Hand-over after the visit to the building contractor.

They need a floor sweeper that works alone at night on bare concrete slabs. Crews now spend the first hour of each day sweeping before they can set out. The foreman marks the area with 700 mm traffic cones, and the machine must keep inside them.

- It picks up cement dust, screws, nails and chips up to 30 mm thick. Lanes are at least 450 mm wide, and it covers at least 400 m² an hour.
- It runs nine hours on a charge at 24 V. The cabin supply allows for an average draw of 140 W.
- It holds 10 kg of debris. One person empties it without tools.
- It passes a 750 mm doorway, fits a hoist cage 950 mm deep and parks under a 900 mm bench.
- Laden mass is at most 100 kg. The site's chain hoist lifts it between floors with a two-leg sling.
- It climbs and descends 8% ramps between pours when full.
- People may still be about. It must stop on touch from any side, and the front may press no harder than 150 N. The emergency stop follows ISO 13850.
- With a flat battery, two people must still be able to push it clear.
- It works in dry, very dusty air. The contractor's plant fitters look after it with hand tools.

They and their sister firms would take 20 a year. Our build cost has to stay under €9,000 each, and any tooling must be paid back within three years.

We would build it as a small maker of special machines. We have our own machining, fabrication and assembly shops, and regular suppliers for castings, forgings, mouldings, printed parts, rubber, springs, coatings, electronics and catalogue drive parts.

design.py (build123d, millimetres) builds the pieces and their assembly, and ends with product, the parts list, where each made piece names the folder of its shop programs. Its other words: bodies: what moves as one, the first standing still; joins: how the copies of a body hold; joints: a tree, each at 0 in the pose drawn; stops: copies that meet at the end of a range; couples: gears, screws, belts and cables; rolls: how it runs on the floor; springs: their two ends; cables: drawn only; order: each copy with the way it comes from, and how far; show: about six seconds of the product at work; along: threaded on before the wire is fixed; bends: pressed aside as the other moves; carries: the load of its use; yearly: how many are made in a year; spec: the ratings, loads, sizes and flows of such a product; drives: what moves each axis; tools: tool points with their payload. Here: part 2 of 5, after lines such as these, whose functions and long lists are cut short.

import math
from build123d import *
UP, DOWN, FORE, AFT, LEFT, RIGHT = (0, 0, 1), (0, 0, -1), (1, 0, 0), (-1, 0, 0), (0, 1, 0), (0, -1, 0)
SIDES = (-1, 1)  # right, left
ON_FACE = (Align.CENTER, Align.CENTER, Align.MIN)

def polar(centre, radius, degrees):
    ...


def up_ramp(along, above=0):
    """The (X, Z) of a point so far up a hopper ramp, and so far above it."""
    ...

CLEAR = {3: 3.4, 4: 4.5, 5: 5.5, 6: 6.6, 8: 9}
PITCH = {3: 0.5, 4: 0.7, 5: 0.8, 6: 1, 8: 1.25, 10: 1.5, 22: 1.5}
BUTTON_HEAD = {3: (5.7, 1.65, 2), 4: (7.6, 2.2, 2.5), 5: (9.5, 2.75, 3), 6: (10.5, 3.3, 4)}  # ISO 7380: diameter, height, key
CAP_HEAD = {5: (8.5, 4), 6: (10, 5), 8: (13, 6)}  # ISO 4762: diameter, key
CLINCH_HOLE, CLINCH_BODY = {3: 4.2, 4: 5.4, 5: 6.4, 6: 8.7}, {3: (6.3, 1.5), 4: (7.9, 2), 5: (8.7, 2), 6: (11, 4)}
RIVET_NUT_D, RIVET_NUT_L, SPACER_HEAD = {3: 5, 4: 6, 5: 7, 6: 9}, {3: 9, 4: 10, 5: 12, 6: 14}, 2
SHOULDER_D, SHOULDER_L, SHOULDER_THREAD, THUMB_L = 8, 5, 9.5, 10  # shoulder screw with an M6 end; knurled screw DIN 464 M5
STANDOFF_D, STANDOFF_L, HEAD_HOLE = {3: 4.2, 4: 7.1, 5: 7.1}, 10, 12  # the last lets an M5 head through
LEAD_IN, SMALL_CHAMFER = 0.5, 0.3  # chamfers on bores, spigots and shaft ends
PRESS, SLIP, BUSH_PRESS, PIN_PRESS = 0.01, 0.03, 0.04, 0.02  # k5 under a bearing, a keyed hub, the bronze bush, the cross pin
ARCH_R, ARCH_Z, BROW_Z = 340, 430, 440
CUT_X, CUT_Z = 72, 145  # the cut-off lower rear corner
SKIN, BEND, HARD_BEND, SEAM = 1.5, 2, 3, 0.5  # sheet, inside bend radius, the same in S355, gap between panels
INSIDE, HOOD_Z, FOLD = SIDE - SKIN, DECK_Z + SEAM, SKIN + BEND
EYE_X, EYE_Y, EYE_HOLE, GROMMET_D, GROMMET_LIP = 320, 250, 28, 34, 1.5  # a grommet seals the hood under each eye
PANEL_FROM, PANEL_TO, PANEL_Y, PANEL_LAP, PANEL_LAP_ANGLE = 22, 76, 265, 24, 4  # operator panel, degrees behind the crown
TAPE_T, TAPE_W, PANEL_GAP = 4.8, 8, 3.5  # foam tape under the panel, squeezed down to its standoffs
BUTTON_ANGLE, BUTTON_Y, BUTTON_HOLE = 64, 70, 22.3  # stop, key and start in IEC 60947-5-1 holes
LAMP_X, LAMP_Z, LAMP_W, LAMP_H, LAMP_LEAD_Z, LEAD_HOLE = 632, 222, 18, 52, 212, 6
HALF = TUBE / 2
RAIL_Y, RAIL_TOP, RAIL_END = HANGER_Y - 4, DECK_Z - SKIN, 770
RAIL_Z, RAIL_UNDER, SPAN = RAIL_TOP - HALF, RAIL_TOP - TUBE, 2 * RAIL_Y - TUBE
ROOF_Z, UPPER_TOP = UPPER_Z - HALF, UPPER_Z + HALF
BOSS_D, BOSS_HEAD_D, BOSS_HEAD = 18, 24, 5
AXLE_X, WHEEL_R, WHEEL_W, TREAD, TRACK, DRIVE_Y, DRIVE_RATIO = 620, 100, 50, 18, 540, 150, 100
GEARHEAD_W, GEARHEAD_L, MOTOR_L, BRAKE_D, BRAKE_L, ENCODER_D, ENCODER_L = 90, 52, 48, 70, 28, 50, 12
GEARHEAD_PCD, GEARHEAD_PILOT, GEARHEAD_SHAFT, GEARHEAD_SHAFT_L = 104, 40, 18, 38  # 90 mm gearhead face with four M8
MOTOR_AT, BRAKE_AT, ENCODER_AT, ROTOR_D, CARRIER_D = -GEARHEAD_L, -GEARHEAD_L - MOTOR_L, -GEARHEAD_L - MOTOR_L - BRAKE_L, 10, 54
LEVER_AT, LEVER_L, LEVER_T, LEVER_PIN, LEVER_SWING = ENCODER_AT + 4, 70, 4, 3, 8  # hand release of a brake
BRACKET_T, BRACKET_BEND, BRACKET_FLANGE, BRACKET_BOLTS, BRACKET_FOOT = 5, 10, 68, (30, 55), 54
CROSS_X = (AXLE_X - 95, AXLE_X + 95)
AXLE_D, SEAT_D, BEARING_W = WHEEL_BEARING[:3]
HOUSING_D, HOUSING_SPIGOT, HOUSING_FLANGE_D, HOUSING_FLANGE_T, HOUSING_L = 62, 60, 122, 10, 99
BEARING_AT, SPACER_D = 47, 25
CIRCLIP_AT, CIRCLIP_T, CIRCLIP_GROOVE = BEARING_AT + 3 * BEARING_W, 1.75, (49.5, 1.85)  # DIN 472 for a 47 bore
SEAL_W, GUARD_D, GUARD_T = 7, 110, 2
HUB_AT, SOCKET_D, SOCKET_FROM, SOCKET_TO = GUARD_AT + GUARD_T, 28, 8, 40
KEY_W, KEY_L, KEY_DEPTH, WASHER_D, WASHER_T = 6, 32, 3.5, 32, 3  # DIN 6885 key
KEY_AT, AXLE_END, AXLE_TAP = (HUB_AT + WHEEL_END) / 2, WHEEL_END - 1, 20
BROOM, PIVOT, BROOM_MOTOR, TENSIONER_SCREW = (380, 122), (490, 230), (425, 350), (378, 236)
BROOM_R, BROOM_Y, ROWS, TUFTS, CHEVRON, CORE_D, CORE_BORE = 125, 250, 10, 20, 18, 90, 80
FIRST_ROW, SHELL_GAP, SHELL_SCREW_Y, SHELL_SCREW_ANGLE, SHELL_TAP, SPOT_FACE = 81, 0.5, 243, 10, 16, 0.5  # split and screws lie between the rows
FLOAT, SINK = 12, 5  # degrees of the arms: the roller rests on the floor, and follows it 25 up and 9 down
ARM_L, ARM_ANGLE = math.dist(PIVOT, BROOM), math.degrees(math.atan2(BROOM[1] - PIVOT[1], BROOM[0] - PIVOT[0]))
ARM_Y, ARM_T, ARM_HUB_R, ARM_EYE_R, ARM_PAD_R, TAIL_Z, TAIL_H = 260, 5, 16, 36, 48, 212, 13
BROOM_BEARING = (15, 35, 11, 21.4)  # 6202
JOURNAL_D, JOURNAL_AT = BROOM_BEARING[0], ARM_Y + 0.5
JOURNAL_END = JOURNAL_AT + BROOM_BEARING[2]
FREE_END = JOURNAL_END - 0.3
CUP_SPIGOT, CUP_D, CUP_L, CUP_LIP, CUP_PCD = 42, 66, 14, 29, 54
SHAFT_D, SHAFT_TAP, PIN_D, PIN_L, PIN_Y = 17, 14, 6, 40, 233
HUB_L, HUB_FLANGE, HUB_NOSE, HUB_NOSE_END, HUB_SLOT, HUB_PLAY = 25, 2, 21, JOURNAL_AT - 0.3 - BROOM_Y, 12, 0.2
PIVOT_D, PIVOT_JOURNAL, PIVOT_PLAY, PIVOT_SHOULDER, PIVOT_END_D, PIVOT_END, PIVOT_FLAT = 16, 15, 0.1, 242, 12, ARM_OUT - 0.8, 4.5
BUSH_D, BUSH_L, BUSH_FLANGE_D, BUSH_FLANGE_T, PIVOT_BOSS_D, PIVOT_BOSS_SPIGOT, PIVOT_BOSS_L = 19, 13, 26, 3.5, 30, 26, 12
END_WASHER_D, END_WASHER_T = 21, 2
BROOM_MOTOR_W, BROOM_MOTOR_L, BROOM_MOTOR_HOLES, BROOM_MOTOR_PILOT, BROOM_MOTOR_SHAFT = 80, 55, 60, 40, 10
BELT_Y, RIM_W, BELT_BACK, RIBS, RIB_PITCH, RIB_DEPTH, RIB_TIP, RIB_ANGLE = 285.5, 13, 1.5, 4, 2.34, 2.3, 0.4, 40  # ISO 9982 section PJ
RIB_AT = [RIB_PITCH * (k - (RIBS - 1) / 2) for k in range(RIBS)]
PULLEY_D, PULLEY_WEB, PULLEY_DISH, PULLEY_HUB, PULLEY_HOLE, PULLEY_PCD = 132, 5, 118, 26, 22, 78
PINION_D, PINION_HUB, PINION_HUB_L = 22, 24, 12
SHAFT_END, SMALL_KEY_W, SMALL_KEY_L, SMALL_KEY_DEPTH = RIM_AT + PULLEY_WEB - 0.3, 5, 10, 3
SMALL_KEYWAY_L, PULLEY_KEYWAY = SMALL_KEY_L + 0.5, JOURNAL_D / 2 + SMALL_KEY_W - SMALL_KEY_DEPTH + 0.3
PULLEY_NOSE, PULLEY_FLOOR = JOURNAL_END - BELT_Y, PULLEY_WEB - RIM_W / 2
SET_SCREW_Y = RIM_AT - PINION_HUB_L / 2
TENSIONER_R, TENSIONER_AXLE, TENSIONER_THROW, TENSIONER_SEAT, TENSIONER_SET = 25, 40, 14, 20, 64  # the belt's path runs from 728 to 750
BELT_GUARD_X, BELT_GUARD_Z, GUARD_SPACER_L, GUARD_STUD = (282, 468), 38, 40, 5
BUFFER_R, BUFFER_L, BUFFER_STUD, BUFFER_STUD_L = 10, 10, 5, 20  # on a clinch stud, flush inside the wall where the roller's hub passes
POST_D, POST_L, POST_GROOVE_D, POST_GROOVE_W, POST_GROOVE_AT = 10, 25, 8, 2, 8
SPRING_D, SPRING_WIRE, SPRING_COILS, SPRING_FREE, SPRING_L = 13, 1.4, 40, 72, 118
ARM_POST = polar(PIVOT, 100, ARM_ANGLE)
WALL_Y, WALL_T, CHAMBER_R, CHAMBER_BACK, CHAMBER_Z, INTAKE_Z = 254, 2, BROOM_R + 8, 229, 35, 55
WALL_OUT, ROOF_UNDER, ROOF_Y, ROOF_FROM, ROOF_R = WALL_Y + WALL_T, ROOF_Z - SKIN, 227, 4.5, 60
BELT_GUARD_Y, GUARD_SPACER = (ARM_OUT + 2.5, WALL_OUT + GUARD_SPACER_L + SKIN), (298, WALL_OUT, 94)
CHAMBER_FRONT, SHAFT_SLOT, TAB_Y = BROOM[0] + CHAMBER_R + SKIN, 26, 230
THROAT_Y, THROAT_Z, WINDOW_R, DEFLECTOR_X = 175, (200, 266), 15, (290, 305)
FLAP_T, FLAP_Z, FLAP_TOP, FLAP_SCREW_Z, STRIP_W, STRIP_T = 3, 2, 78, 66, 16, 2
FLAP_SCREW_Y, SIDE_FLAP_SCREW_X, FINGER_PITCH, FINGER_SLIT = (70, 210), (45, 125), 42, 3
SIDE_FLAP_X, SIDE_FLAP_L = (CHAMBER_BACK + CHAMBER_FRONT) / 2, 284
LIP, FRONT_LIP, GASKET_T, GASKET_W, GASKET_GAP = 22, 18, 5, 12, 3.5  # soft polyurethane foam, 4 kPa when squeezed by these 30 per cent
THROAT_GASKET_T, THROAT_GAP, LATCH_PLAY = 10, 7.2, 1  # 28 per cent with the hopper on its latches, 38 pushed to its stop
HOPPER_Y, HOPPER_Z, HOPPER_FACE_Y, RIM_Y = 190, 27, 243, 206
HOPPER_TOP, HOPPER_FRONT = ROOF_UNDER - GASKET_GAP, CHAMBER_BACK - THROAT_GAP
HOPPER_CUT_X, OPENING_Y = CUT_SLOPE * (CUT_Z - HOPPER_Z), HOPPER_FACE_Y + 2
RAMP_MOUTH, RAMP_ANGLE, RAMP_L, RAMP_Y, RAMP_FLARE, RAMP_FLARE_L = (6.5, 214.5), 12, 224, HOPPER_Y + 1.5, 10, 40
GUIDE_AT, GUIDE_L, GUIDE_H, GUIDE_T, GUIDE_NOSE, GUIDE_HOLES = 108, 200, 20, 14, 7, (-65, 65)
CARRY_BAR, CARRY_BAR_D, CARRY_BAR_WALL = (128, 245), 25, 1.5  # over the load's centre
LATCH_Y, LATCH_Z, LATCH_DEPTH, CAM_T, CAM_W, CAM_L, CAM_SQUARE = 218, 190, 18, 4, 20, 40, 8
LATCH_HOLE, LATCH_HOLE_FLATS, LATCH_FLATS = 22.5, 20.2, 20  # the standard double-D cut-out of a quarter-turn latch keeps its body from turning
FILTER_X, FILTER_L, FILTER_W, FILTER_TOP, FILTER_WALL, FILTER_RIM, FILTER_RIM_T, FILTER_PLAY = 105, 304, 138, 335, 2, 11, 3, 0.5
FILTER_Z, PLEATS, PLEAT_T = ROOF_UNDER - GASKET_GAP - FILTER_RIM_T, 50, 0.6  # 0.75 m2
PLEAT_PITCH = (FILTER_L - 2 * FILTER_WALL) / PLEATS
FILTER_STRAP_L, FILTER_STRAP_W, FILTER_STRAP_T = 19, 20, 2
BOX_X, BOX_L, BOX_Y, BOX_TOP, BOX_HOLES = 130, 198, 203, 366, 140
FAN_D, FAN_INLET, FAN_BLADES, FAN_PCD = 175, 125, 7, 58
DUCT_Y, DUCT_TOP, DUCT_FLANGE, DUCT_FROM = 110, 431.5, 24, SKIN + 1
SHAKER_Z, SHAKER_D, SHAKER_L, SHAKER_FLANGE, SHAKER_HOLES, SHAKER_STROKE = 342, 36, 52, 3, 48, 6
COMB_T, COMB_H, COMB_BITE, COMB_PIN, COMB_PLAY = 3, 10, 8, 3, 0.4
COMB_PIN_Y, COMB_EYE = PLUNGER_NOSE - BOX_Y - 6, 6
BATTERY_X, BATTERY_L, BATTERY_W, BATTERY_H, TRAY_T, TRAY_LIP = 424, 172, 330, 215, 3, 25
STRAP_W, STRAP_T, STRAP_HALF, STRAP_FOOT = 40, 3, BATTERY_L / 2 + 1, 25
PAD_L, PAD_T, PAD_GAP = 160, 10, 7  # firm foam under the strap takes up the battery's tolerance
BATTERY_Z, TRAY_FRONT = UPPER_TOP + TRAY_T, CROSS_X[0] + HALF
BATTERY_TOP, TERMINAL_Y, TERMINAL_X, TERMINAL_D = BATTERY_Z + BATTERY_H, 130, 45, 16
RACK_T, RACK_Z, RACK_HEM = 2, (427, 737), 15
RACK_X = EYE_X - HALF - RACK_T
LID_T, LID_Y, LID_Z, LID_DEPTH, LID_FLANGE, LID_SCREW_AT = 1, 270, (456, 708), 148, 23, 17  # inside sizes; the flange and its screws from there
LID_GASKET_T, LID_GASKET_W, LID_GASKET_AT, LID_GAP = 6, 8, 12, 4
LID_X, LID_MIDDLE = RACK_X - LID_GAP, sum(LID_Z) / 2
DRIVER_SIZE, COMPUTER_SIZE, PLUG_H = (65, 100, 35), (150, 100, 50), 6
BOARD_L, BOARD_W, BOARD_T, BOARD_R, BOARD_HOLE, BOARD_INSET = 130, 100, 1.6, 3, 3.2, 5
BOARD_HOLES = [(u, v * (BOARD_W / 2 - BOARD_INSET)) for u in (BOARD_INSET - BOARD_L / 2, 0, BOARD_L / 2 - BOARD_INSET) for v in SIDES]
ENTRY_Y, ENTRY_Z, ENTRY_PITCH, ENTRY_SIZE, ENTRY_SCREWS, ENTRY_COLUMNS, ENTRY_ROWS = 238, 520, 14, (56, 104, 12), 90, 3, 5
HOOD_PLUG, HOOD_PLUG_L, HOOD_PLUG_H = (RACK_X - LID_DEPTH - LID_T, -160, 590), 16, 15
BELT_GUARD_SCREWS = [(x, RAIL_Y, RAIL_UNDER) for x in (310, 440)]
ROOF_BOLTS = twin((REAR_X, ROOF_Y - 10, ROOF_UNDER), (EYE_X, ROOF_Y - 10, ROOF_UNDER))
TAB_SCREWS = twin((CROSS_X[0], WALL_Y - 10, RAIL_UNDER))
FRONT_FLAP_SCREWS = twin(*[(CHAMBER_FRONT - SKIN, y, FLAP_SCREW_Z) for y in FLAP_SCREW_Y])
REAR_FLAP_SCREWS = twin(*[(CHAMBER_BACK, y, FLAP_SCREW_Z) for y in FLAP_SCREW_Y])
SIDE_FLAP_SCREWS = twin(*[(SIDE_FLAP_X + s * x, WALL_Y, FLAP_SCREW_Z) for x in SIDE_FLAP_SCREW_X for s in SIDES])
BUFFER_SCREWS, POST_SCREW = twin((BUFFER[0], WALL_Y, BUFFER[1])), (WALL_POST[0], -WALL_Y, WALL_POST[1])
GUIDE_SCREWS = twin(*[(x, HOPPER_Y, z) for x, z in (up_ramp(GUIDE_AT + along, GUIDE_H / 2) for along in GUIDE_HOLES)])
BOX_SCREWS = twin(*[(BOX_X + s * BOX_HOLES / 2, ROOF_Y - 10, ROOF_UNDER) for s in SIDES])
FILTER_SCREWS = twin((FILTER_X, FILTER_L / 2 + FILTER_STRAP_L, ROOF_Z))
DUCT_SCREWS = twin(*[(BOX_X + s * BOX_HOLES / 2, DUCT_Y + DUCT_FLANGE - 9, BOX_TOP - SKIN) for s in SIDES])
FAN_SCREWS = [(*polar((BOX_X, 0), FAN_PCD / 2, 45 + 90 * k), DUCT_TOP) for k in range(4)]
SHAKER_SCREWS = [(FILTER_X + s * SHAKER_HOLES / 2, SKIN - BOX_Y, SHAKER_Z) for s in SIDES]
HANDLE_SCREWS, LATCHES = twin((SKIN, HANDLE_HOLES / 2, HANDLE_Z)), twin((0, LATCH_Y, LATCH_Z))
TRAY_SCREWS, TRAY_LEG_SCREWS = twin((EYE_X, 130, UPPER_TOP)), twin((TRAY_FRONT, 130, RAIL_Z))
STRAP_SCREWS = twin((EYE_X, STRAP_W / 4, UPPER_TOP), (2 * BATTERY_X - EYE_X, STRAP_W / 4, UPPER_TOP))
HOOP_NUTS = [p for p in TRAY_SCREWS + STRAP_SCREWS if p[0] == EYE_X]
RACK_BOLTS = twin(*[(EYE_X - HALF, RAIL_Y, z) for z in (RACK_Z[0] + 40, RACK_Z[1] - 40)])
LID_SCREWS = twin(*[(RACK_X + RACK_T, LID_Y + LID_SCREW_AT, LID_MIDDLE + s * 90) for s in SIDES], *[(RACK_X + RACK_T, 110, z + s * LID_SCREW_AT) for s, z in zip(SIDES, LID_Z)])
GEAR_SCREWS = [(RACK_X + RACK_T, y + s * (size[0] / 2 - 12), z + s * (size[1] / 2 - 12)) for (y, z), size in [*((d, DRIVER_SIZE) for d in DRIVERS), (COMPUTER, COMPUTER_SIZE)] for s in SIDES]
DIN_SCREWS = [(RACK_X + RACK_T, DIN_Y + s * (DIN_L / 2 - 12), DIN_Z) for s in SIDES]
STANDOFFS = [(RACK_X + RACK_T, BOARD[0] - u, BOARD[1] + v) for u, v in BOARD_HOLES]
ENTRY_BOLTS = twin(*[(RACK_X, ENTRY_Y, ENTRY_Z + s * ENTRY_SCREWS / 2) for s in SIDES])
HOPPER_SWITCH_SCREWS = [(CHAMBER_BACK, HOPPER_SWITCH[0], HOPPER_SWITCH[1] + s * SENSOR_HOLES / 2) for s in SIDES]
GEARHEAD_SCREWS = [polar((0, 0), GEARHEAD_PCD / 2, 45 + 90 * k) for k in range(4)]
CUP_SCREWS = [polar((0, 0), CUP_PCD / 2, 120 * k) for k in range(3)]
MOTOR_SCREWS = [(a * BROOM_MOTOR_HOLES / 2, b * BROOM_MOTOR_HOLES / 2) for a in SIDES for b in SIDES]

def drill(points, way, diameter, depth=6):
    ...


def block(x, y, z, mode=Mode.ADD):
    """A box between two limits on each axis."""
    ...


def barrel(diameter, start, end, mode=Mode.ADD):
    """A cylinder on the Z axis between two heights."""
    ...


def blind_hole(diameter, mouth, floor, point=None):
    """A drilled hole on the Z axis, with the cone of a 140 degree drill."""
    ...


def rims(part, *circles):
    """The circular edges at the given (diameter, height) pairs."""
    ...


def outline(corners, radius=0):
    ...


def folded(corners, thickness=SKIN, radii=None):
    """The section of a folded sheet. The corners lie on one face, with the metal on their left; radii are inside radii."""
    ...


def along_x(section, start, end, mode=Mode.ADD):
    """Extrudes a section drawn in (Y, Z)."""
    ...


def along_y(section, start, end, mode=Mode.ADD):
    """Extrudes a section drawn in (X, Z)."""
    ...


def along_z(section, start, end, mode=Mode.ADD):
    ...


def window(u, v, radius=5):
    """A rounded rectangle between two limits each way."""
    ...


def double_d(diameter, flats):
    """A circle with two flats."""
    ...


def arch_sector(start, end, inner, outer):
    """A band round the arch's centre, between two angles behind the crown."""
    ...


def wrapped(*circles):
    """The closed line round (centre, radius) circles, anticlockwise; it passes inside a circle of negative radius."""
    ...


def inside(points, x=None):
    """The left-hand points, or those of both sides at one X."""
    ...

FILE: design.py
# ---------------------------------------------------------------- wheel drives: Z is the axle, X is up

def make_drive_bracket():
    top, reach = RAIL_UNDER - WHEEL_R, CROSS_X[1] - AXLE_X
    shoulder, wing = top - 35, reach + HALF
    with BuildPart() as bracket:
        along_y(folded([(-BRACKET_FOOT, 0), (top, 0), (top, BRACKET_FLANGE)], BRACKET_T, [BRACKET_BEND]), -wing, wing)
        for s in SIDES:
            along_z(outline([(-BRACKET_FOOT, s * BRACKET_FOOT), (shoulder - 70, s * (BRACKET_FOOT + 8)), (shoulder, s * wing), (-BRACKET_FOOT, s * wing)]), 0, BRACKET_T, Mode.SUBTRACT)
        along_x(window((HALF + 15 - reach, reach - HALF - 15), (BRACKET_BOLTS[0] + 2, 2 * BRACKET_FLANGE), 12), top - BRACKET_T, top, Mode.SUBTRACT)
        Hole(HOUSING_SPIGOT / 2 + 0.15, BRACKET_T)
        with Locations(*GEARHEAD_SCREWS):
            Hole(CLEAR[8] / 2, BRACKET_T)
        drill([(top, s * reach, z) for s in SIDES for z in BRACKET_BOLTS], FORE, CLEAR[6])
    return bracket.part


def make_bearing_housing():
    flange_end = BRACKET_T + HOUSING_FLANGE_T
    with BuildPart() as housing:
        barrel(HOUSING_SPIGOT, LEAD_IN, BRACKET_T)
        barrel(HOUSING_FLANGE_D, BRACKET_T, flange_end)
        barrel(HOUSING_D, flange_end, HOUSING_L)
        Hole(GEARHEAD_PILOT / 2)
        barrel(SEAT_D, BEARING_AT, HOUSING_L, Mode.SUBTRACT)  # seat of two 6204 and the seal
        barrel(CIRCLIP_GROOVE[0], CIRCLIP_AT, CIRCLIP_AT + CIRCLIP_GROOVE[1], Mode.SUBTRACT)
        chamfer(rims(housing, (HOUSING_SPIGOT, LEAD_IN), (GEARHEAD_PILOT, LEAD_IN), (HOUSING_FLANGE_D, BRACKET_T), (HOUSING_FLANGE_D, flange_end), (HOUSING_D, HOUSING_L), (SEAT_D, HOUSING_L)), LEAD_IN)
        with Locations(*GEARHEAD_SCREWS):
            Hole(CLEAR[8] / 2)
    return housing.part


def make_stub_axle():
    with BuildPart() as axle:
        barrel(SOCKET_D, SOCKET_FROM, BEARING_AT)
        barrel(AXLE_D + PRESS, BEARING_AT, CIRCLIP_AT)  # k5 for 6204
        barrel(AXLE_D - SLIP, CIRCLIP_AT, AXLE_END)
        blind_hole(GEARHEAD_SHAFT, SOCKET_FROM, SOCKET_TO)
        blind_hole(8, AXLE_END, AXLE_END - AXLE_TAP, 8 - PITCH[8])
        chamfer(rims(axle, (SOCKET_D, SOCKET_FROM), (GEARHEAD_SHAFT, SOCKET_FROM), (AXLE_D, AXLE_END)), LEAD_IN)
        # A slot takes the gearhead's key, a keyway the wheel's
        with BuildSketch(Plane.YZ):
            with Locations((0, SOCKET_FROM)):
                SlotOverall(2 * (SOCKET_TO - SOCKET_FROM - 2), KEY_W, rotation=90)
        extrude(amount=SOCKET_D, mode=Mode.SUBTRACT)
        with BuildSketch(Plane.YZ.offset(AXLE_D / 2 - KEY_DEPTH)):
            with Locations((0, KEY_AT)):
                SlotOverall(KEY_L, KEY_W, rotation=90)
        extrude(amount=KEY_W, mode=Mode.SUBTRACT)
    return axle.part


def make_axle_spacer():
    with BuildPart() as spacer:
        barrel(SPACER_D, 0, BEARING_W)
        Hole(AXLE_D / 2 + 0.05)
        chamfer(rims(spacer, (SPACER_D, BEARING_W), (AXLE_D, BEARING_W)), SMALL_CHAMFER)
    return spacer.part


def disc(diameter, hole, thickness):
    with BuildPart() as flat:
        with BuildSketch():
            Circle(diameter / 2)
            Circle(hole / 2, mode=Mode.SUBTRACT)
        extrude(amount=thickness)
    return flat.part


def make_guard_disc():
    return disc(GUARD_D, AXLE_D + 0.3, GUARD_T)


def make_wheel_washer():
    return disc(WASHER_D, CLEAR[8], WASHER_T)


# ---------------------------------------------------------------- broom chamber

def chamber_wall():
    tab_from, tab_to, bend = CROSS_X[0] - HALF - 1, CROSS_X[0] + HALF + 1, RAIL_UNDER - WALL_T - HARD_BEND
    front, neck = CHAMBER_FRONT + 1, tab_from - 3
    lowered, raised = polar(PIVOT, ARM_L, ARM_ANGLE + SINK + 1), polar(PIVOT, ARM_L, ARM_ANGLE - FLOAT - 1)
    with BuildPart() as wall:
        along_y(outline([(CHAMBER_BACK, CHAMBER_Z), (front, CHAMBER_Z), (front, CUT_Z), (tab_to, bend - 20), (tab_to, bend), (tab_from, bend), (tab_from, bend - 3),
                         (neck, bend - 3), (neck, RAIL_TOP + 5), (PIVOT[0] - 20, ROOF_Z), (CHAMBER_BACK, ROOF_Z)]), WALL_Y, WALL_OUT)
        along_x(folded([(WALL_OUT, bend - 5), (WALL_OUT, RAIL_UNDER), (TAB_Y, RAIL_UNDER)], WALL_T, [HARD_BEND]), tab_from, tab_to)
        # The roller's shaft enters from below and floats along an arc, which runs a degree past both stops
        with BuildSketch(Plane.XZ.offset(-WALL_OUT)):
            SlotArc(Edge.make_three_point_arc(lowered, BROOM, raised), SHAFT_SLOT)
            with Locations(BROOM):
                Rectangle(SHAFT_SLOT, BROOM[1], align=(Align.CENTER, Align.MAX))
        extrude(amount=WALL_T, mode=Mode.SUBTRACT)
        drill([(PIVOT[0], WALL_Y, PIVOT[1])], LEFT, PIVOT_BOSS_SPIGOT + 0.2)
        drill(inside(SIDE_FLAP_SCREWS), LEFT, CLINCH_HOLE[4])
        drill(inside(BUFFER_SCREWS), LEFT, BUFFER_STUD)
        drill(inside(TAB_SCREWS), UP, CLEAR[6])
    return wall.part


def make_left_wall():
    with BuildPart() as wall:
        add(chamber_wall())
        drill([GUARD_SPACER], LEFT, CLINCH_HOLE[5])
    return wall.part


def make_right_wall():
    with BuildPart() as wall:
        mirror(chamber_wall(), about=Plane.XZ)
        drill([POST_SCREW], RIGHT, CLINCH_HOLE[5])
    return wall.part


def filter_outline(margin=0, x=0):
    """The filter's frame in plan, so much larger all round."""
    return window((x - FILTER_W / 2 - margin, x + FILTER_W / 2 + margin), (-FILTER_L / 2 - margin, FILTER_L / 2 + margin), max(FILTER_WALL + margin, 0))


def make_chamber_roof():
    """It follows the roller for 45 degrees, then slopes back into the deck that carries the filter."""
    knee = (CHAMBER_FRONT, BROOM[1] + (CHAMBER_R + SKIN) * math.tan(math.radians(45 / 2)))
    eaves = (knee[0] - (ROOF_Z - knee[1]), ROOF_Z)
    with BuildPart() as roof:
        along_y(folded([(CHAMBER_FRONT, INTAKE_Z), knee, eaves, (ROOF_FROM, ROOF_Z)], radii=[CHAMBER_R, ROOF_R]), -WALL_Y, WALL_Y)
        for s in SIDES:
            block((0, CHAMBER_BACK), (s * ROOF_Y, s * WALL_Y), (ROOF_UNDER, ROOF_Z), Mode.SUBTRACT)
        along_z(filter_outline(FILTER_PLAY, FILTER_X), ROOF_UNDER, ROOF_Z, Mode.SUBTRACT)
        drill(ROOF_BOLTS + BOX_SCREWS, UP, CLINCH_HOLE[5])
        drill(FILTER_SCREWS, UP, STANDOFF_D[5])
        drill(FRONT_FLAP_SCREWS, FORE, CLINCH_HOLE[4])
    return roof.part


def make_chamber_back():
    with BuildPart() as back:
        block((CHAMBER_BACK, CHAMBER_BACK + SKIN), (-WALL_Y, WALL_Y), (CHAMBER_Z, ROOF_UNDER))
        along_x(window((-THROAT_Y, THROAT_Y), THROAT_Z, WINDOW_R), CHAMBER_BACK, CHAMBER_BACK + SKIN, Mode.SUBTRACT)
        drill(REAR_FLAP_SCREWS, FORE, CLINCH_HOLE[4])
        drill(HOPPER_SWITCH_SCREWS, FORE, CLINCH_HOLE[3])
    return back.part


def make_deflector():
    """It leads what slides along the roof down to the top of the throat."""
    corners = [(DEFLECTOR_X[1], ROOF_UNDER), (DEFLECTOR_X[0], ROOF_UNDER), (CHAMBER_BACK + SKIN, THROAT_Z[1] + SKIN)]
    with BuildPart() as deflector:
        along_y(folded(corners, radii=[HARD_BEND]), -WALL_Y, WALL_Y)
    return deflector.part


def make_left_ramp():
    """It hangs from the roof's edge. Its ledge rises forward, and is cut away at the mouth to lead the hopper in."""
    slope, (rear, low), (front, high) = Pos(RAMP_MOUTH[0], 0, RAMP_MOUTH[1]) * Rot(0, -RAMP_ANGLE, 0), up_ramp(0, 8), up_ramp(RAMP_L, 8)
    with BuildPart() as ledge:
        along_x(folded([(RAMP_Y, -SKIN), (ROOF_Y, -SKIN), (ROOF_Y, 8)], radii=[HARD_BEND]), 0, RAMP_L)
        along_z(outline([(0, RAMP_Y), (RAMP_FLARE_L, RAMP_Y), (0, RAMP_Y + RAMP_FLARE)]), -SKIN, 0, Mode.SUBTRACT)
    with BuildPart() as ramp:
        with Locations(slope):
            add(ledge.part)
        along_y(outline([(rear, low), (front, high), (CHAMBER_BACK, high), (CHAMBER_BACK, ROOF_UNDER), (rear, ROOF_UNDER)]), ROOF_Y - SKIN, ROOF_Y)
    return ramp.part


def make_right_ramp():
    with BuildPart() as ramp:
        mirror(make_left_ramp(), about=Plane.XZ)
    return ramp.part


def make_pivot_boss():
    with BuildPart() as boss:
        barrel(PIVOT_BOSS_D, -PIVOT_BOSS_L, 0)
        barrel(PIVOT_BOSS_SPIGOT, 0, WALL_T)
        Hole(BUSH_D / 2)
        chamfer(rims(boss, (PIVOT_BOSS_SPIGOT, WALL_T), (BUSH_D, WALL_T)), LEAD_IN)
    return boss.part


def make_pivot_bush():
    with BuildPart() as bush:
        barrel(BUSH_D + BUSH_PRESS, -BUSH_L, 0)
        barrel(BUSH_FLANGE_D, 0, BUSH_FLANGE_T)
        Hole(PIVOT_JOURNAL / 2)
        chamfer(rims(bush, (BUSH_D, -BUSH_L), (PIVOT_JOURNAL, -BUSH_L)), LEAD_IN)
    return bush.part


def flap(length, holes, slits=()):
    """A rubber flap, lying flat with its screws on the X axis; slotted holes let it down as it wears."""
    with BuildPart() as rubber:
        along_z(window((-length / 2, length / 2), (FLAP_Z - FLAP_SCREW_Z, FLAP_TOP - FLAP_SCREW_Z), 2), 0, FLAP_T)
        with BuildSketch():
            with Locations(*[(s * x, 2) for x in holes for s in SIDES]):
                SlotCenterToCenter(4, CLEAR[4], rotation=90)
            for x in slits:
                with Locations((x, -FLAP_SCREW_Z)):
                    SlotOverall(2 * (INTAKE_Z - 5), FINGER_SLIT, rotation=90)
        extrude(amount=FLAP_T, mode=Mode.SUBTRACT)
    return rubber.part


def make_front_flap():
    """Slit into fingers that let screws and stones in."""
    return flap(2 * WALL_Y - 2, FLAP_SCREW_Y, [FINGER_PITCH * k for k in range(-5, 6)])


def make_rear_flap():
    return flap(2 * WALL_Y - 2, FLAP_SCREW_Y)


def make_side_flap():
    return flap(SIDE_FLAP_L, SIDE_FLAP_SCREW_X)


def clamp_strip(holes):
    with BuildPart() as strip:
        with BuildSketch():
            RectangleRounded(2 * holes[-1] + 28, STRIP_W, 3)
            with Locations(*[(s * x, 0) for x in holes for s in SIDES]):
                Circle(CLEAR[4] / 2, mode=Mode.SUBTRACT)
        extrude(amount=STRIP_T)
    return strip.part


def make_long_strip():
    return clamp_strip(FLAP_SCREW_Y)


def make_short_strip():
    return clamp_strip(SIDE_FLAP_SCREW_X)


# ---------------------------------------------------------------- roller broom, arms and belt drive

def broom_arm(*lobes):
    """The arm about the middle of its thickness, with a tail that lies level under the height screw when the arm has sunk."""
    tail, top = CROSS_X[0] + 10 - PIVOT[0], TAIL_Z - PIVOT[1]
    with BuildPart() as arm:
        with BuildSketch(Plane.XZ):
            for circles in (((PIVOT, ARM_HUB_R), (BROOM, ARM_EYE_R)), *lobes):
                make_face(wrapped(*circles).edges())
            with Locations(PIVOT):
                add(outline([(-40, top - 2.5 * TAIL_H), (tail, top - TAIL_H), (tail, top), (-25, top)], 3), rotation=-SINK)
                Circle(PIVOT_END_D / 2 + 0.1, mode=Mode.SUBTRACT)
                with Locations((0, PIVOT_FLAT + 0.1)):
                    Rectangle(PIVOT_END_D, PIVOT_FLAT, align=(Align.CENTER, Align.MIN))
            with Locations(BROOM):
                Circle(CUP_SPIGOT / 2 + 0.1, mode=Mode.SUBTRACT)
        extrude(amount=ARM_T / 2, both=True)
        drill([(BROOM[0] + across, 0, BROOM[1] + up) for up, across in CUP_SCREWS], LEFT, 5)
    return arm.part


def make_idler_arm():
    with BuildPart() as arm:
        add(broom_arm())
        drill([(ARM_POST[0], 0, ARM_POST[1])], LEFT, 5)
    return arm.part


def make_drive_arm():
    with BuildPart() as arm:
        add(broom_arm(((PIVOT, ARM_HUB_R - 1), (BROOM_MOTOR, ARM_PAD_R + 4)), ((BROOM_MOTOR, ARM_PAD_R - 15), (TENSIONER_SCREW, TENSIONER_AXLE / 2))))
        drill([(BROOM_MOTOR[0], 0, BROOM_MOTOR[1])], LEFT, BROOM_MOTOR_PILOT + 0.3)
        drill([(BROOM_MOTOR[0] + a, 0, BROOM_MOTOR[1] + b) for a, b in MOTOR_SCREWS], LEFT, CLEAR[5])
        drill([(TENSIONER_SCREW[0], 0, TENSIONER_SCREW[1])], LEFT, 5)
    return arm.part


def make_pivot_shaft():
    with BuildPart() as shaft:
        barrel(PIVOT_END_D, -PIVOT_END, PIVOT_END)
        barrel(PIVOT_JOURNAL - PIVOT_PLAY, -ARM_Y, ARM_Y)
        barrel(PIVOT_D, -PIVOT_SHOULDER, PIVOT_SHOULDER)
        chamfer(rims(shaft, *[(d, s * z) for d, z in ((PIVOT_END_D, PIVOT_END), (PIVOT_JOURNAL, ARM_Y)) for s in SIDES]), SMALL_CHAMFER)
        for s in SIDES:
            blind_hole(6, s * PIVOT_END, s * (PIVOT_END - SHAFT_TAP), 6 - PITCH[6])
            block((PIVOT_FLAT, PIVOT_D), (-PIVOT_D, PIVOT_D), (s * ARM_Y, s * PIVOT_END), Mode.SUBTRACT)
    return shaft.part


def make_roller_shaft():
    with BuildPart() as shaft:
        barrel(JOURNAL_D + PRESS, -FREE_END, JOURNAL_END)  # k5 for 6202
        barrel(JOURNAL_D - SLIP, JOURNAL_END, SHAFT_END)
        barrel(SHAFT_D, -JOURNAL_AT, JOURNAL_AT)
        chamfer(rims(shaft, (JOURNAL_D, -FREE_END), (JOURNAL_D, SHAFT_END)), LEAD_IN)
        blind_hole(6, SHAFT_END, SHAFT_END - SHAFT_TAP, 6 - PITCH[6])
        blind_hole(6, -FREE_END, SHAFT_TAP - FREE_END, 6 - PITCH[6])
        drill([(0, 0, PIN_Y)], FORE, PIN_D - PIN_PRESS, SHAFT_D)
        with BuildSketch(Plane.YZ.offset(JOURNAL_D / 2 - SMALL_KEY_DEPTH)):
            with Locations((0, SHAFT_END)):
                SlotOverall(2 * SMALL_KEYWAY_L, SMALL_KEY_W, rotation=90)
        extrude(amount=SMALL_KEY_W, mode=Mode.SUBTRACT)
    return shaft.part


def shell_seats(radius, z):
    """Where the brush's two half shells are screwed to a hub; Z points outward."""
    return [Rot(0, 0, SHELL_SCREW_ANGLE + turn) * Location((radius, 0, z), (0, 90, 0)) for turn in (0, 180)]


def make_free_hub():
    with BuildPart() as hub:
        barrel(CORE_BORE - HUB_PLAY, -HUB_L, 0)
        barrel(CORE_D, 0, HUB_FLANGE)
        barrel(HUB_NOSE, HUB_FLANGE, HUB_NOSE_END)
        Hole((SHAFT_D + HUB_PLAY) / 2)
        chamfer(rims(hub, (CORE_BORE - HUB_PLAY, -HUB_L), (SHAFT_D + HUB_PLAY, -HUB_L)), 2 * LEAD_IN)
        with Locations(*shell_seats(CORE_BORE / 2, SHELL_SCREW_Y - BROOM_Y)):
            blind_hole(5, 0, -SHELL_TAP, 5 - PITCH[5])
    return hub.part


def make_drive_hub():
    """One slot takes the shaft's cross pin and the lug of each half shell."""
    with BuildPart() as hub:
        add(make_free_hub())
        block((-CORE_D, CORE_D), (-(PIN_D + HUB_PLAY) / 2, (PIN_D + HUB_PLAY) / 2), (-HUB_L, HUB_SLOT - HUB_L), Mode.SUBTRACT)
    return hub.part


def make_bearing_cup():
    with BuildPart() as cup:
        barrel(CUP_SPIGOT, 0, ARM_T)
        barrel(CUP_D, ARM_T, CUP_L)
        Hole(CUP_LIP / 2)
        barrel(BROOM_BEARING[1], 0, JOURNAL_END - ARM_Y, Mode.SUBTRACT)  # seat of a 6202
        chamfer(rims(cup, (CUP_SPIGOT, 0), (BROOM_BEARING[1], 0), (CUP_D, CUP_L)), LEAD_IN)
        with Locations(*CUP_SCREWS):
            Hole(CLEAR[5] / 2)
    return cup.part


def rib_sections(radius, depth=RIB_DEPTH):
    """The belt's ribs in (radius, height), standing inward from a pulley's rim."""
    half = [RIB_TIP / 2 + (RIB_DEPTH - d) * math.tan(math.radians(RIB_ANGLE / 2)) for d in (0, depth)]
    with BuildSketch() as sketch:
        for z in RIB_AT:
            add(outline([(radius, z - half[0]), (radius, z + half[0]), (radius - depth, z + half[1]), (radius - depth, z - half[1])]))
    return sketch.sketch

def make_roller_pulley():
    with BuildPart() as pulley:
        barrel(PULLEY_D, -RIM_W / 2, RIM_W / 2)
        barrel(PULLEY_DISH, PULLEY_FLOOR, RIM_W / 2, Mode.SUBTRACT)
        barrel(PULLEY_HUB, PULLEY_NOSE + 1, -RIM_W / 2)
        barrel(END_WASHER_D, PULLEY_NOSE, PULLEY_NOSE + 1)
        Hole(JOURNAL_D / 2)
        chamfer(rims(pulley, (PULLEY_D, -RIM_W / 2), (PULLEY_D, RIM_W / 2), (JOURNAL_D, PULLEY_NOSE)), LEAD_IN)
        revolve(Plane.XZ * rib_sections(PULLEY_D / 2), Axis.Z, mode=Mode.SUBTRACT)
        block((0, PULLEY_KEYWAY), (-SMALL_KEY_W / 2, SMALL_KEY_W / 2), (PULLEY_NOSE, PULLEY_FLOOR), Mode.SUBTRACT)
        with PolarLocations(PULLEY_PCD / 2, 6):
            Hole(PULLEY_HOLE / 2)
    return pulley.part


def make_motor_pulley():
    heel = -RIM_W / 2 - PINION_HUB_L
    with BuildPart() as pulley:
        barrel(PINION_D, -RIM_W / 2, RIM_W / 2)
        barrel(PINION_HUB, heel, -RIM_W / 2)
        Hole(BROOM_MOTOR_SHAFT / 2)
        chamfer(rims(pulley, (PINION_D, RIM_W / 2), (PINION_HUB, heel), (BROOM_MOTOR_SHAFT, heel)), LEAD_IN)
        revolve(Plane.XZ * rib_sections(PINION_D / 2), Axis.Z, mode=Mode.SUBTRACT)
        drill([(PINION_HUB / 2, 0, SET_SCREW_Y - BELT_Y)], FORE, 4, PINION_HUB / 2)
    return pulley.part


def make_belt_guard():
    """A pan that hangs from the left rail, steadied by a spacer, and closes the belt off from below."""
    (rear, front), (inner, outer), top, relief = BELT_GUARD_X, BELT_GUARD_Y, RAIL_UNDER - SKIN, FOLD + SKIN
    with BuildPart() as guard:
        along_x(folded([(inner, BELT_GUARD_Z), (outer, BELT_GUARD_Z), (outer, top), (RAIL_Y + 10, top)]), rear + relief, front - relief)
        along_z(folded([(front, inner), (front, outer), (rear, outer), (rear, inner)]), BELT_GUARD_Z + FOLD, top - BEND)
        drill(BELT_GUARD_SCREWS, UP, CLEAR[5])
        drill([(GUARD_SPACER[0], outer, GUARD_SPACER[2])], LEFT, CLEAR[6])
    return guard.part


def make_end_washer():
    return disc(END_WASHER_D, CLEAR[6], END_WASHER_T)


def make_spring_post():
    with BuildPart() as post:
        barrel(POST_D, 0, POST_L)
        barrel(POST_D, POST_GROOVE_AT - POST_GROOVE_W / 2, POST_GROOVE_AT + POST_GROOVE_W / 2, Mode.SUBTRACT)
        barrel(POST_GROOVE_D, 0, POST_L)
        Hole(CLEAR[5] / 2)
    return post.part


def make_spring():
    return disc(SPRING_D, SPRING_D - 2 * SPRING_WIRE, SPRING_L)


# ---------------------------------------------------------------- hopper and air path

def make_hopper_tub():
    with BuildPart() as tub:
        along_y(folded([(LIP, HOPPER_TOP), (0, HOPPER_TOP), (0, CUT_Z), (HOPPER_CUT_X, HOPPER_Z), (HOPPER_FRONT + 1, HOPPER_Z)]), -HOPPER_Y, HOPPER_Y)
        # The rear face is wider than the tub and carries the latches; the lip passes between the side plates
        block((0, SKIN), (-HOPPER_FACE_Y, HOPPER_FACE_Y), (CUT_Z + 5, HOPPER_TOP - FOLD))
        for s in SIDES:
            block((0, LIP), (s * (HOPPER_Y - SKIN - SEAM), s * HOPPER_Y), (HOPPER_TOP - FOLD, HOPPER_TOP), Mode.SUBTRACT)
        drill(HANDLE_SCREWS, AFT, CLEAR[5])
        for x, y, z in LATCHES:
            along_x(Pos(y, z) * double_d(LATCH_HOLE, LATCH_HOLE_FLATS), x, x + SKIN, Mode.SUBTRACT)
    return tub.part


def make_hopper_left():
    slope = math.atan2(CUT_Z - HOPPER_Z, HOPPER_CUT_X)
    knee, heel = (SKIN, CUT_Z + SKIN * math.tan(math.pi / 4 - slope / 2)), (HOPPER_CUT_X + SKIN * math.tan(slope / 2), HOPPER_Z + SKIN)
    top, nose = HOPPER_TOP - FOLD, CHAMBER_BACK - LATCH_PLAY
    with BuildPart() as side:
        with BuildSketch(Plane.XZ.offset(-HOPPER_Y)):
            with BuildLine():
                FilletPolyline((SKIN, top), knee, heel, (nose, heel[1]), radius=BEND)
                Polyline((nose, heel[1]), (nose, top), (SKIN, top))
            make_face()
        extrude(amount=SKIN, dir=RIGHT)
        along_x(folded([(HOPPER_Y, top - 10), (HOPPER_Y, HOPPER_TOP - SKIN), (RIM_Y, HOPPER_TOP - SKIN)]), SKIN, nose)
        drill(inside(GUIDE_SCREWS), LEFT, CLEAR[5])
    return side.part


def make_hopper_right():
    with BuildPart() as side:
        mirror(make_hopper_left(), about=Plane.XZ)
    return side.part


def make_hopper_front():
    with BuildPart() as front:
        along_y(folded([(HOPPER_FRONT, HOPPER_Z + SKIN), (HOPPER_FRONT, HOPPER_TOP), (HOPPER_FRONT - FRONT_LIP, HOPPER_TOP)]), SKIN - HOPPER_Y, HOPPER_Y - SKIN)
        along_x(window((-THROAT_Y, THROAT_Y), THROAT_Z, WINDOW_R), HOPPER_FRONT - SKIN, HOPPER_FRONT, Mode.SUBTRACT)
    return front.part


def make_hopper_guide():
    """A runner on the hopper's side, nosed at both ends; its screws lie on the X axis."""
    with BuildPart() as guide:
        block((-GUIDE_L / 2, GUIDE_L / 2), (-GUIDE_H / 2, GUIDE_H / 2), (-GUIDE_T, 0))
        chamfer(guide.edges().filter_by(Axis.Z), GUIDE_NOSE)
        drill([(x, 0, 0) for x in GUIDE_HOLES], UP, 5, GUIDE_T)
    return guide.part


def make_carry_bar():
    return disc(CARRY_BAR_D, CARRY_BAR_D - 2 * CARRY_BAR_WALL, 2 * (HOPPER_Y - SKIN))


def gasket(u, v, thickness=GASKET_T, width=GASKET_W):
    # Drawn at its free thickness, into what squeezes it
    with BuildPart() as foam:
        along_z(window(u, v, 6), 0, thickness)
        along_z(window((u[0] + width, u[1] - width), (v[0] + width, v[1] - width), 5), 0, thickness, Mode.SUBTRACT)
    return foam.part


def make_roof_gasket():
    return gasket((ROOF_FROM + 2, HOPPER_FRONT - 5), (2 - RIM_Y, RIM_Y - 2))


def make_throat_gasket():
    return gasket((THROAT_Z[0] - GASKET_W, THROAT_Z[1] + GASKET_W), (-THROAT_Y - GASKET_W, THROAT_Y + GASKET_W), THROAT_GASKET_T)


def make_filter_gasket():
    with BuildPart() as foam:
        along_z(filter_outline(FILTER_RIM), 0, GASKET_T)
        along_z(filter_outline(FILTER_PLAY), 0, GASKET_T, Mode.SUBTRACT)
    return foam.part


def make_latch_cam():
    """About the latch's axis, with the tongue along X."""
    with BuildPart() as cam:
        along_z(window((-CAM_W / 2, CAM_L), (-CAM_W / 2, CAM_W / 2)), 0, CAM_T)
        Box(CAM_SQUARE + 0.3, CAM_SQUARE + 0.3, CAM_T, align=ON_FACE, mode=Mode.SUBTRACT)
    return cam.part


def hat(half, foot, low, top, thickness=SKIN):
    """The section of a hat with outward feet: its inner half width, the feet's underside, the crown's underside."""
    return folded([(-half - foot, low), (-half, low), (-half, top), (half, top), (half, low), (half + foot, low)], thickness)


def make_filter_strap():
    """A turn button under the filter's rim: with the hopper out and its knurled screw eased, it swings aside and the filter comes down."""
    with BuildPart() as strap:
        along_z(window((-FILTER_STRAP_W / 2, FILTER_STRAP_W / 2), (-FILTER_STRAP_L, FILTER_STRAP_W / 2)), -FILTER_STRAP_T, 0)
        Hole(CLEAR[5] / 2)
    return strap.part


def make_filter_box():
    rear, slot = BOX_X - BOX_L / 2, ((COMB_T + COMB_PLAY) / 2, (COMB_H + COMB_PLAY) / 2)
    with BuildPart() as box:
        along_x(hat(BOX_Y - SKIN, ROOF_Y - BOX_Y + SKIN, ROOF_Z, BOX_TOP - SKIN), rear, rear + BOX_L)
        block((DUCT_FROM, rear), (-DUCT_Y - DUCT_FLANGE, DUCT_Y + DUCT_FLANGE), (BOX_TOP - SKIN, BOX_TOP))  # the duct's floor, out to the vents
        drill([(BOX_X, 0, BOX_TOP)], UP, FAN_INLET - 4)
        drill(BOX_SCREWS, UP, CLEAR[5])
        drill(DUCT_SCREWS, UP, CLINCH_HOLE[4])
        drill(SHAKER_SCREWS, RIGHT, CLINCH_HOLE[4])
        # The comb goes in under the shaker's flange, and its far end slides in the left wall
        along_y(window((FILTER_X - 7, FILTER_X + 7), (FILTER_TOP - COMB_BITE - 1, SHAKER_Z + 7), 3), -BOX_Y, SKIN - BOX_Y, Mode.SUBTRACT)
        block((FILTER_X - slot[0], FILTER_X + slot[0]), (BOX_Y - SKIN, BOX_Y), (SHAKER_Z - slot[1], SHAKER_Z + slot[1]), Mode.SUBTRACT)
    return box.part


def make_comb():
    """Its teeth stand in every second fold of the filter; each stroke of the shaker flicks the pleats, and their dust falls into the hopper."""
    back, tip = SHAKER_Z - COMB_H / 2, FILTER_TOP - COMB_BITE
    with BuildPart() as comb:
        with BuildSketch(Plane.YZ):
            add(window((COMB_PIN_Y - COMB_EYE, BOX_Y + SHAKER_STROKE + 3), (back, back + COMB_H), 1))
            with Locations((PLEAT_PITCH / 2, 0)), GridLocations(2 * PLEAT_PITCH, 0, PLEATS // 2 - 2, 1):
                Polygon((-2.5, back), (-1.2, tip), (1.2, tip), (2.5, back), align=None)
            with Locations((COMB_PIN_Y, SHAKER_Z)):
                Circle(COMB_PIN / 2 + 0.05, mode=Mode.SUBTRACT)
        extrude(amount=COMB_T / 2, both=True)
    return comb.part


def make_box_end():
    with BuildPart() as end:
        with BuildSketch(Plane.YZ) as sketch:
            with Locations((0, ROOF_Z)):
                Rectangle(2 * (BOX_Y - SKIN), BOX_TOP - SKIN - ROOF_Z, align=(Align.CENTER, Align.MIN))
            fillet(sketch.vertices().group_by(Axis.Y)[-1], BEND)
        extrude(amount=SKIN / 2, both=True)
    return end.part


def make_fan_duct():
    """Open to the rear, where it ends at the hood's vents; its front wall is folded down between the sides."""
    front, half, walls = BOX_X + BOX_L / 2 - FOLD, DUCT_Y - FOLD - SEAM, (BOX_TOP + FOLD + SKIN, DUCT_TOP - FOLD - SKIN)
    with BuildPart() as duct:
        along_x(hat(DUCT_Y - SKIN, DUCT_FLANGE + SKIN, BOX_TOP, DUCT_TOP - SKIN), DUCT_FROM, front - FOLD)
        along_y(folded([(front, BOX_TOP), (front, DUCT_TOP), (front - 2 * FOLD, DUCT_TOP)]), -half, half)
        block((front - SKIN, front), (SKIN + SEAM - DUCT_Y, DUCT_Y - SKIN - SEAM), walls)
        for s in SIDES:
            block((front - FOLD, front), (s * (DUCT_Y - SKIN), s * DUCT_Y), walls)
        drill(DUCT_SCREWS + FAN_SCREWS, UP, CLEAR[4])
        drill([(BOX_X, 0, DUCT_TOP)], UP, 2 * LEAD_HOLE)
    return duct.part


# ---------------------------------------------------------------- battery tray and control box

def make_battery_tray():
    half, rear = BATTERY_W / 2 + TRAY_T, EYE_X - HALF
    with BuildPart() as tray:
        along_y(folded([(rear, UPPER_TOP), (TRAY_FRONT, UPPER_TOP), (TRAY_FRONT, RAIL_UNDER + 2)], TRAY_T), 2 * TRAY_T - half, half - 2 * TRAY_T)
        along_x(folded([(-half - TRAY_T, UPPER_TOP + TRAY_LIP), (-half - TRAY_T, UPPER_TOP), (half + TRAY_T, UPPER_TOP), (half + TRAY_T, UPPER_TOP + TRAY_LIP)], TRAY_T), rear, TRAY_FRONT - 2 * TRAY_T)
        for s in SIDES:
            along_z(window((BATTERY_X - 60, BATTERY_X + 60), (s * 25, s * 135), 15), UPPER_TOP, BATTERY_Z, Mode.SUBTRACT)
        along_x(window((-105, 105), (0, UPPER_TOP - 30), 15), TRAY_FRONT, TRAY_FRONT + TRAY_T, Mode.SUBTRACT)
        drill(HOOP_NUTS, UP, CLEAR[5])
        drill([p for p in STRAP_SCREWS if p[0] > EYE_X], UP, CLINCH_HOLE[5])
        drill(TRAY_LEG_SCREWS, FORE, CLEAR[5])
    return tray.part


def make_battery_strap():
    with BuildPart() as strap:
        along_y(hat(STRAP_HALF, STRAP_FOOT, BATTERY_Z, BATTERY_TOP + PAD_GAP, STRAP_T), -STRAP_W / 2, STRAP_W / 2)
        drill([(x - BATTERY_X, y, z) for x, y, z in STRAP_SCREWS], UP, CLEAR[5])
    return strap.part


def make_battery_pad():
    with BuildPart() as pad:
        along_z(window((-PAD_L / 2, PAD_L / 2), (-STRAP_W / 2, STRAP_W / 2)), -PAD_T, 0)
    return pad.part


def make_rack():
    (low, top), front, fold = RACK_Z, RACK_X + RACK_T, RACK_T + BEND
    across, up = ENTRY_COLUMNS * ENTRY_PITCH / 2, ENTRY_ROWS * ENTRY_PITCH / 2
    with BuildPart() as rack:
        along_y(folded([(RACK_X + RACK_HEM, top), (RACK_X, top), (RACK_X, low), (RACK_X + RACK_HEM, low)], RACK_T), fold - SPAN / 2, SPAN / 2 - fold)
        block((RACK_X, front), (-RAIL_Y - HALF, RAIL_Y + HALF), (low + fold, top - fold))
        for s in SIDES:
            along_x(window((s * ENTRY_Y - across, s * ENTRY_Y + across), (ENTRY_Z - up, ENTRY_Z + up), 3), RACK_X, front, Mode.SUBTRACT)
        drill(RACK_BOLTS, FORE, CLEAR[6])
        drill(GEAR_SCREWS + ENTRY_BOLTS, FORE, CLEAR[4])
        drill(DIN_SCREWS, FORE, CLINCH_HOLE[4])
        drill(LID_SCREWS, FORE, STANDOFF_D[4])
        drill(STANDOFFS, FORE, STANDOFF_D[3])
    return rack.part


def make_rack_lid():
    """With its two ends it is welded all round into a tight pan, whose flange lies on a gasket."""
    rear, wing = RACK_X - LID_DEPTH, LID_Y + LID_FLANGE
    with BuildPart() as lid:
        along_z(folded([(LID_X, -wing), (LID_X, -LID_Y), (rear, -LID_Y), (rear, LID_Y), (LID_X, LID_Y), (LID_X, wing)], LID_T), *LID_Z)
        drill(LID_SCREWS, FORE, CLEAR[4], 10)
        drill([HOOD_PLUG], AFT, BUTTON_HOLE)
    return lid.part


def make_lid_end():
    """The upper one, about the lid's middle height."""
    edge, wing, fold = LID_Z[1] - LID_MIDDLE, LID_Y + LID_FLANGE, LID_T + BEND
    with BuildPart() as end:
        along_y(folded([(RACK_X - LID_DEPTH - LID_T, edge), (LID_X, edge), (LID_X, edge + LID_FLANGE)], LID_T), -LID_Y - LID_T, LID_Y + LID_T)
        block((LID_X - LID_T, LID_X), (-wing, wing), (edge + fold + SEAM, edge + LID_FLANGE))
        for s in SIDES:
            block((LID_X - LID_T, LID_X), (s * (LID_Y + fold), s * wing), (edge, edge + LID_FLANGE))
        drill([(x, y, z - LID_MIDDLE) for x, y, z in LID_SCREWS], FORE, CLEAR[4], 10)
    return end.part


def make_lid_gasket():
    return gasket((LID_Z[0] - LID_GASKET_AT, LID_Z[1] + LID_GASKET_AT), (-LID_Y - LID_GASKET_AT, LID_Y + LID_GASKET_AT), LID_GASKET_T, LID_GASKET_W)


def make_control_board():
    with BuildPart() as board:
        with BuildSketch():
            RectangleRounded(BOARD_L, BOARD_W, BOARD_R)
            with Locations(*BOARD_HOLES):
                Circle(BOARD_HOLE / 2, mode=Mode.SUBTRACT)
        extrude(amount=BOARD_T)
    return board.part


# ---------------------------------------------------------------- standard parts

def hexagon(across_flats):
    with BuildSketch() as sketch:
        RegularPolygon(across_flats / 2, 6, major_radius=False)
    return sketch.sketch


def make_button_screw(d, length):
    head, height, key = BUTTON_HEAD[d]
    with BuildPart() as screw:
        with BuildSketch(Plane.XZ):
            with BuildLine():
                Polyline((0.21 * head, height), (0, height), (0, -length), (d / 2, -length), (d / 2, 0), (head / 2, 0), (head / 2, 0.15 * height))
                RadiusArc((head / 2, 0.15 * height), (0.21 * head, height), -0.6 * head)
            make_face()
        revolve(axis=Axis.Z)
        along_z(hexagon(key), 0.4 * height, height, Mode.SUBTRACT)
    return screw.part


def make_cap_screw(d, length):
    head, key = CAP_HEAD[d]
    with BuildPart() as screw:
        barrel(head, 0, d)
        barrel(d, -length, 0)
        along_z(hexagon(key), 0.45 * d, d, Mode.SUBTRACT)
    return screw.part


def make_shoulder_screw(head=13, height=5.5, key=4):
    with BuildPart() as screw:
        barrel(head, SHOULDER_L, SHOULDER_L + height)
        barrel(SHOULDER_D, 0, SHOULDER_L)
        barrel(6, -SHOULDER_THREAD, 0)
        along_z(hexagon(key), SHOULDER_L + 2, SHOULDER_L + height, Mode.SUBTRACT)
    return screw.part


def make_thumb_screw(head=20, height=11.5, rim=4, collar=10):
    with BuildPart() as screw:
        barrel(head, height - rim, height)
        barrel(collar, 0, height)
        barrel(5, -THUMB_L, 0)
    return screw.part


def make_set_screw(d=4, length=6):
    with BuildPart() as screw:
        barrel(d, -length, 0)
        along_z(hexagon(d / 2), -d / 2, 0, Mode.SUBTRACT)
    return screw.part


def make_hex_bolt(d=10, length=60, flats=16, head=6.4):
    with BuildPart() as bolt:
        along_z(hexagon(flats), 0, head)
        barrel(d, -length, 0)
    return bolt.part


def make_nut(d, flats, height):
    with BuildPart() as nut:
        along_z(hexagon(flats), 0, height)
        Hole(d / 2)
    return nut.part


def make_insert_nut(d, flats, height, overall):
    """A nut with a nylon insert in its collar."""
    with BuildPart() as nut:
        along_z(hexagon(flats), 0, height)
        barrel(flats - 1, height, overall)
        Hole(d / 2)
    return nut.part


def make_clinch_nut(d):
    with BuildPart() as nut:
        barrel(CLINCH_BODY[d][0], 0, CLINCH_BODY[d][1])
        barrel(CLINCH_HOLE[d], -0.9, 0)
        Hole(d / 2)
    return nut.part


def make_clinch_stud(d, length):
    with BuildPart() as stud:
        barrel(d, 0, length)
    return stud.part


def make_spacer_nut(d):
    """A rivet nut whose head stands off the tube."""
    with BuildPart() as nut:
        barrel(RIVET_NUT_D[d] + 4, -SPACER_HEAD, 0)
        barrel(RIVET_NUT_D[d], 0, RIVET_NUT_L[d])
        Hole(d / 2)
    return nut.part


def make_grommet():
    with BuildPart() as grommet:
        barrel(GROMMET_D, -SKIN - GROMMET_LIP, GROMMET_LIP)
        barrel(GROMMET_D, -SKIN, 0, Mode.SUBTRACT)
        barrel(EYE_HOLE, -SKIN, 0)
        Hole(BOSS_HEAD_D / 2)
    return grommet.part


def make_panel_tape():
    # Laid round the window and drawn at its free thickness
    start, end, half, band = PANEL_FROM + PANEL_LAP_ANGLE, PANEL_TO - PANEL_LAP_ANGLE, PANEL_Y - PANEL_LAP, math.degrees(TAPE_W / ARCH_R)
    with BuildPart() as tape:
        along_y(arch_sector(start - band, end + band, ARCH_R, ARCH_R + TAPE_T), -half - TAPE_W, half + TAPE_W)
        along_y(arch_sector(start, end, ARCH_R - 1, ARCH_R + TAPE_T + 1), -half, half, Mode.SUBTRACT)
    return tape.part


def make_guard_spacer(flats=8, tap=12):
    with BuildPart() as spacer:
        along_z(hexagon(flats), 0, GUARD_SPACER_L)
        barrel(5, -GUARD_STUD, 0)
        barrel(5, GUARD_SPACER_L - tap, GUARD_SPACER_L, Mode.SUBTRACT)
    return spacer.part


def make_key(width, length):
    """Parallel key with round ends; it stands on the keyway's floor at X = 0."""
    with BuildPart() as key:
        with BuildSketch(Plane.YZ):
            SlotOverall(length, width, rotation=90)
        extrude(amount=width)
    return key.part


def make_bearing_rings(bore, outside, width, ring):
    with BuildPart() as inner:
        add(disc(ring, bore, width))
        chamfer(rims(inner, (bore, 0), (bore, width)), 0.6)
    with BuildPart() as outer:
        add(disc(outside, ring + 0.6, width))
        chamfer(rims(outer, (outside, 0), (outside, width)), 0.6)
    return inner.part, outer.part


def make_circlip(bore=42, gap=9):
    with BuildPart() as clip:
        add(disc(CIRCLIP_GROOVE[0], bore, CIRCLIP_T))
        block((0, SEAT_D), (-gap / 2, gap / 2), (0, CIRCLIP_T), Mode.SUBTRACT)
    return clip.part


def make_lifting_eye(ring=45, hole=25, collar=25, thread=17):
    """DIN 580 M10."""
    with BuildPart() as eye:
        with Locations((0, 0, ring / 2 + 0.2)):
            Torus((ring + hole) / 4, (ring - hole) / 4, rotation=(90, 0, 0))
        Cone(collar / 2, collar / 2 - 3, 7, align=ON_FACE)
        barrel(10, -thread, 0)
    return eye.part


# ---------------------------------------------------------------- bought units

def square_case(width, start, end, corner=8):
    along_z(window((-width / 2, width / 2), (-width / 2, width / 2), corner), start, end)


def plug(x, z, width=14):
    """A keyed socket that stands up from a case."""
    block((x - 2, x + PLUG_H), (-width / 2, width / 2), (z - 5, z + 5))


def make_gearhead():
    with BuildPart() as case:
        square_case(GEARHEAD_W, MOTOR_AT, 0)
        barrel(GEARHEAD_PILOT - 0.04, 0, BRACKET_T)
        Hole(GEARHEAD_SHAFT / 2)
        barrel(CARRIER_D + 1, MOTOR_AT / 2, -8, Mode.SUBTRACT)
        with Locations(*GEARHEAD_SCREWS):
            Hole(8 / 2, 20)
    return case.part


def make_gearhead_shaft():
    with BuildPart() as shaft:
        barrel(CARRIER_D, MOTOR_AT / 2 + 1, -8)  # planet carrier
        barrel(GEARHEAD_SHAFT - 0.03, -8, GEARHEAD_SHAFT_L)
        chamfer(rims(shaft, (GEARHEAD_SHAFT, GEARHEAD_SHAFT_L)), LEAD_IN)
        with Locations((GEARHEAD_SHAFT / 2 - KEY_DEPTH, 0, 24)):
            add(make_key(KEY_W, 25))
    return shaft.part


def make_drive_motor():
    with BuildPart() as motor:
        square_case(GEARHEAD_W, MOTOR_AT - 10, MOTOR_AT)
        square_case(GEARHEAD_W - 2, BRAKE_AT, MOTOR_AT - 10, 22)
        plug(GEARHEAD_W / 2, MOTOR_AT - MOTOR_L / 2)
        barrel(41, BRAKE_AT + 8, MOTOR_AT - 8, Mode.SUBTRACT)
        Hole(ROTOR_D / 2 + 0.05)
    return motor.part


def make_drive_rotor():
    with BuildPart() as rotor:
        barrel(ROTOR_D, ENCODER_AT - ENCODER_L + 3, MOTOR_AT / 2 + 0.5)
        barrel(40, BRAKE_AT + 9, MOTOR_AT - 9)
        barrel(50, ENCODER_AT + 5, ENCODER_AT + 9)  # friction disc of the brake
    return rotor.part


def make_brake():
    with BuildPart() as brake:
        barrel(BRAKE_D, ENCODER_AT, BRAKE_AT)
        barrel(52, ENCODER_AT + 4.8, ENCODER_AT + 9.2, Mode.SUBTRACT)
        barrel(ROTOR_D + 1, ENCODER_AT, BRAKE_AT, Mode.SUBTRACT)
        plug(BRAKE_D / 2, BRAKE_AT - BRAKE_L / 2, 10)
        drill([(s * BRAKE_D / 2, 0, LEVER_AT) for s in SIDES], FORE, LEVER_PIN + 0.1, 5)
    return brake.part
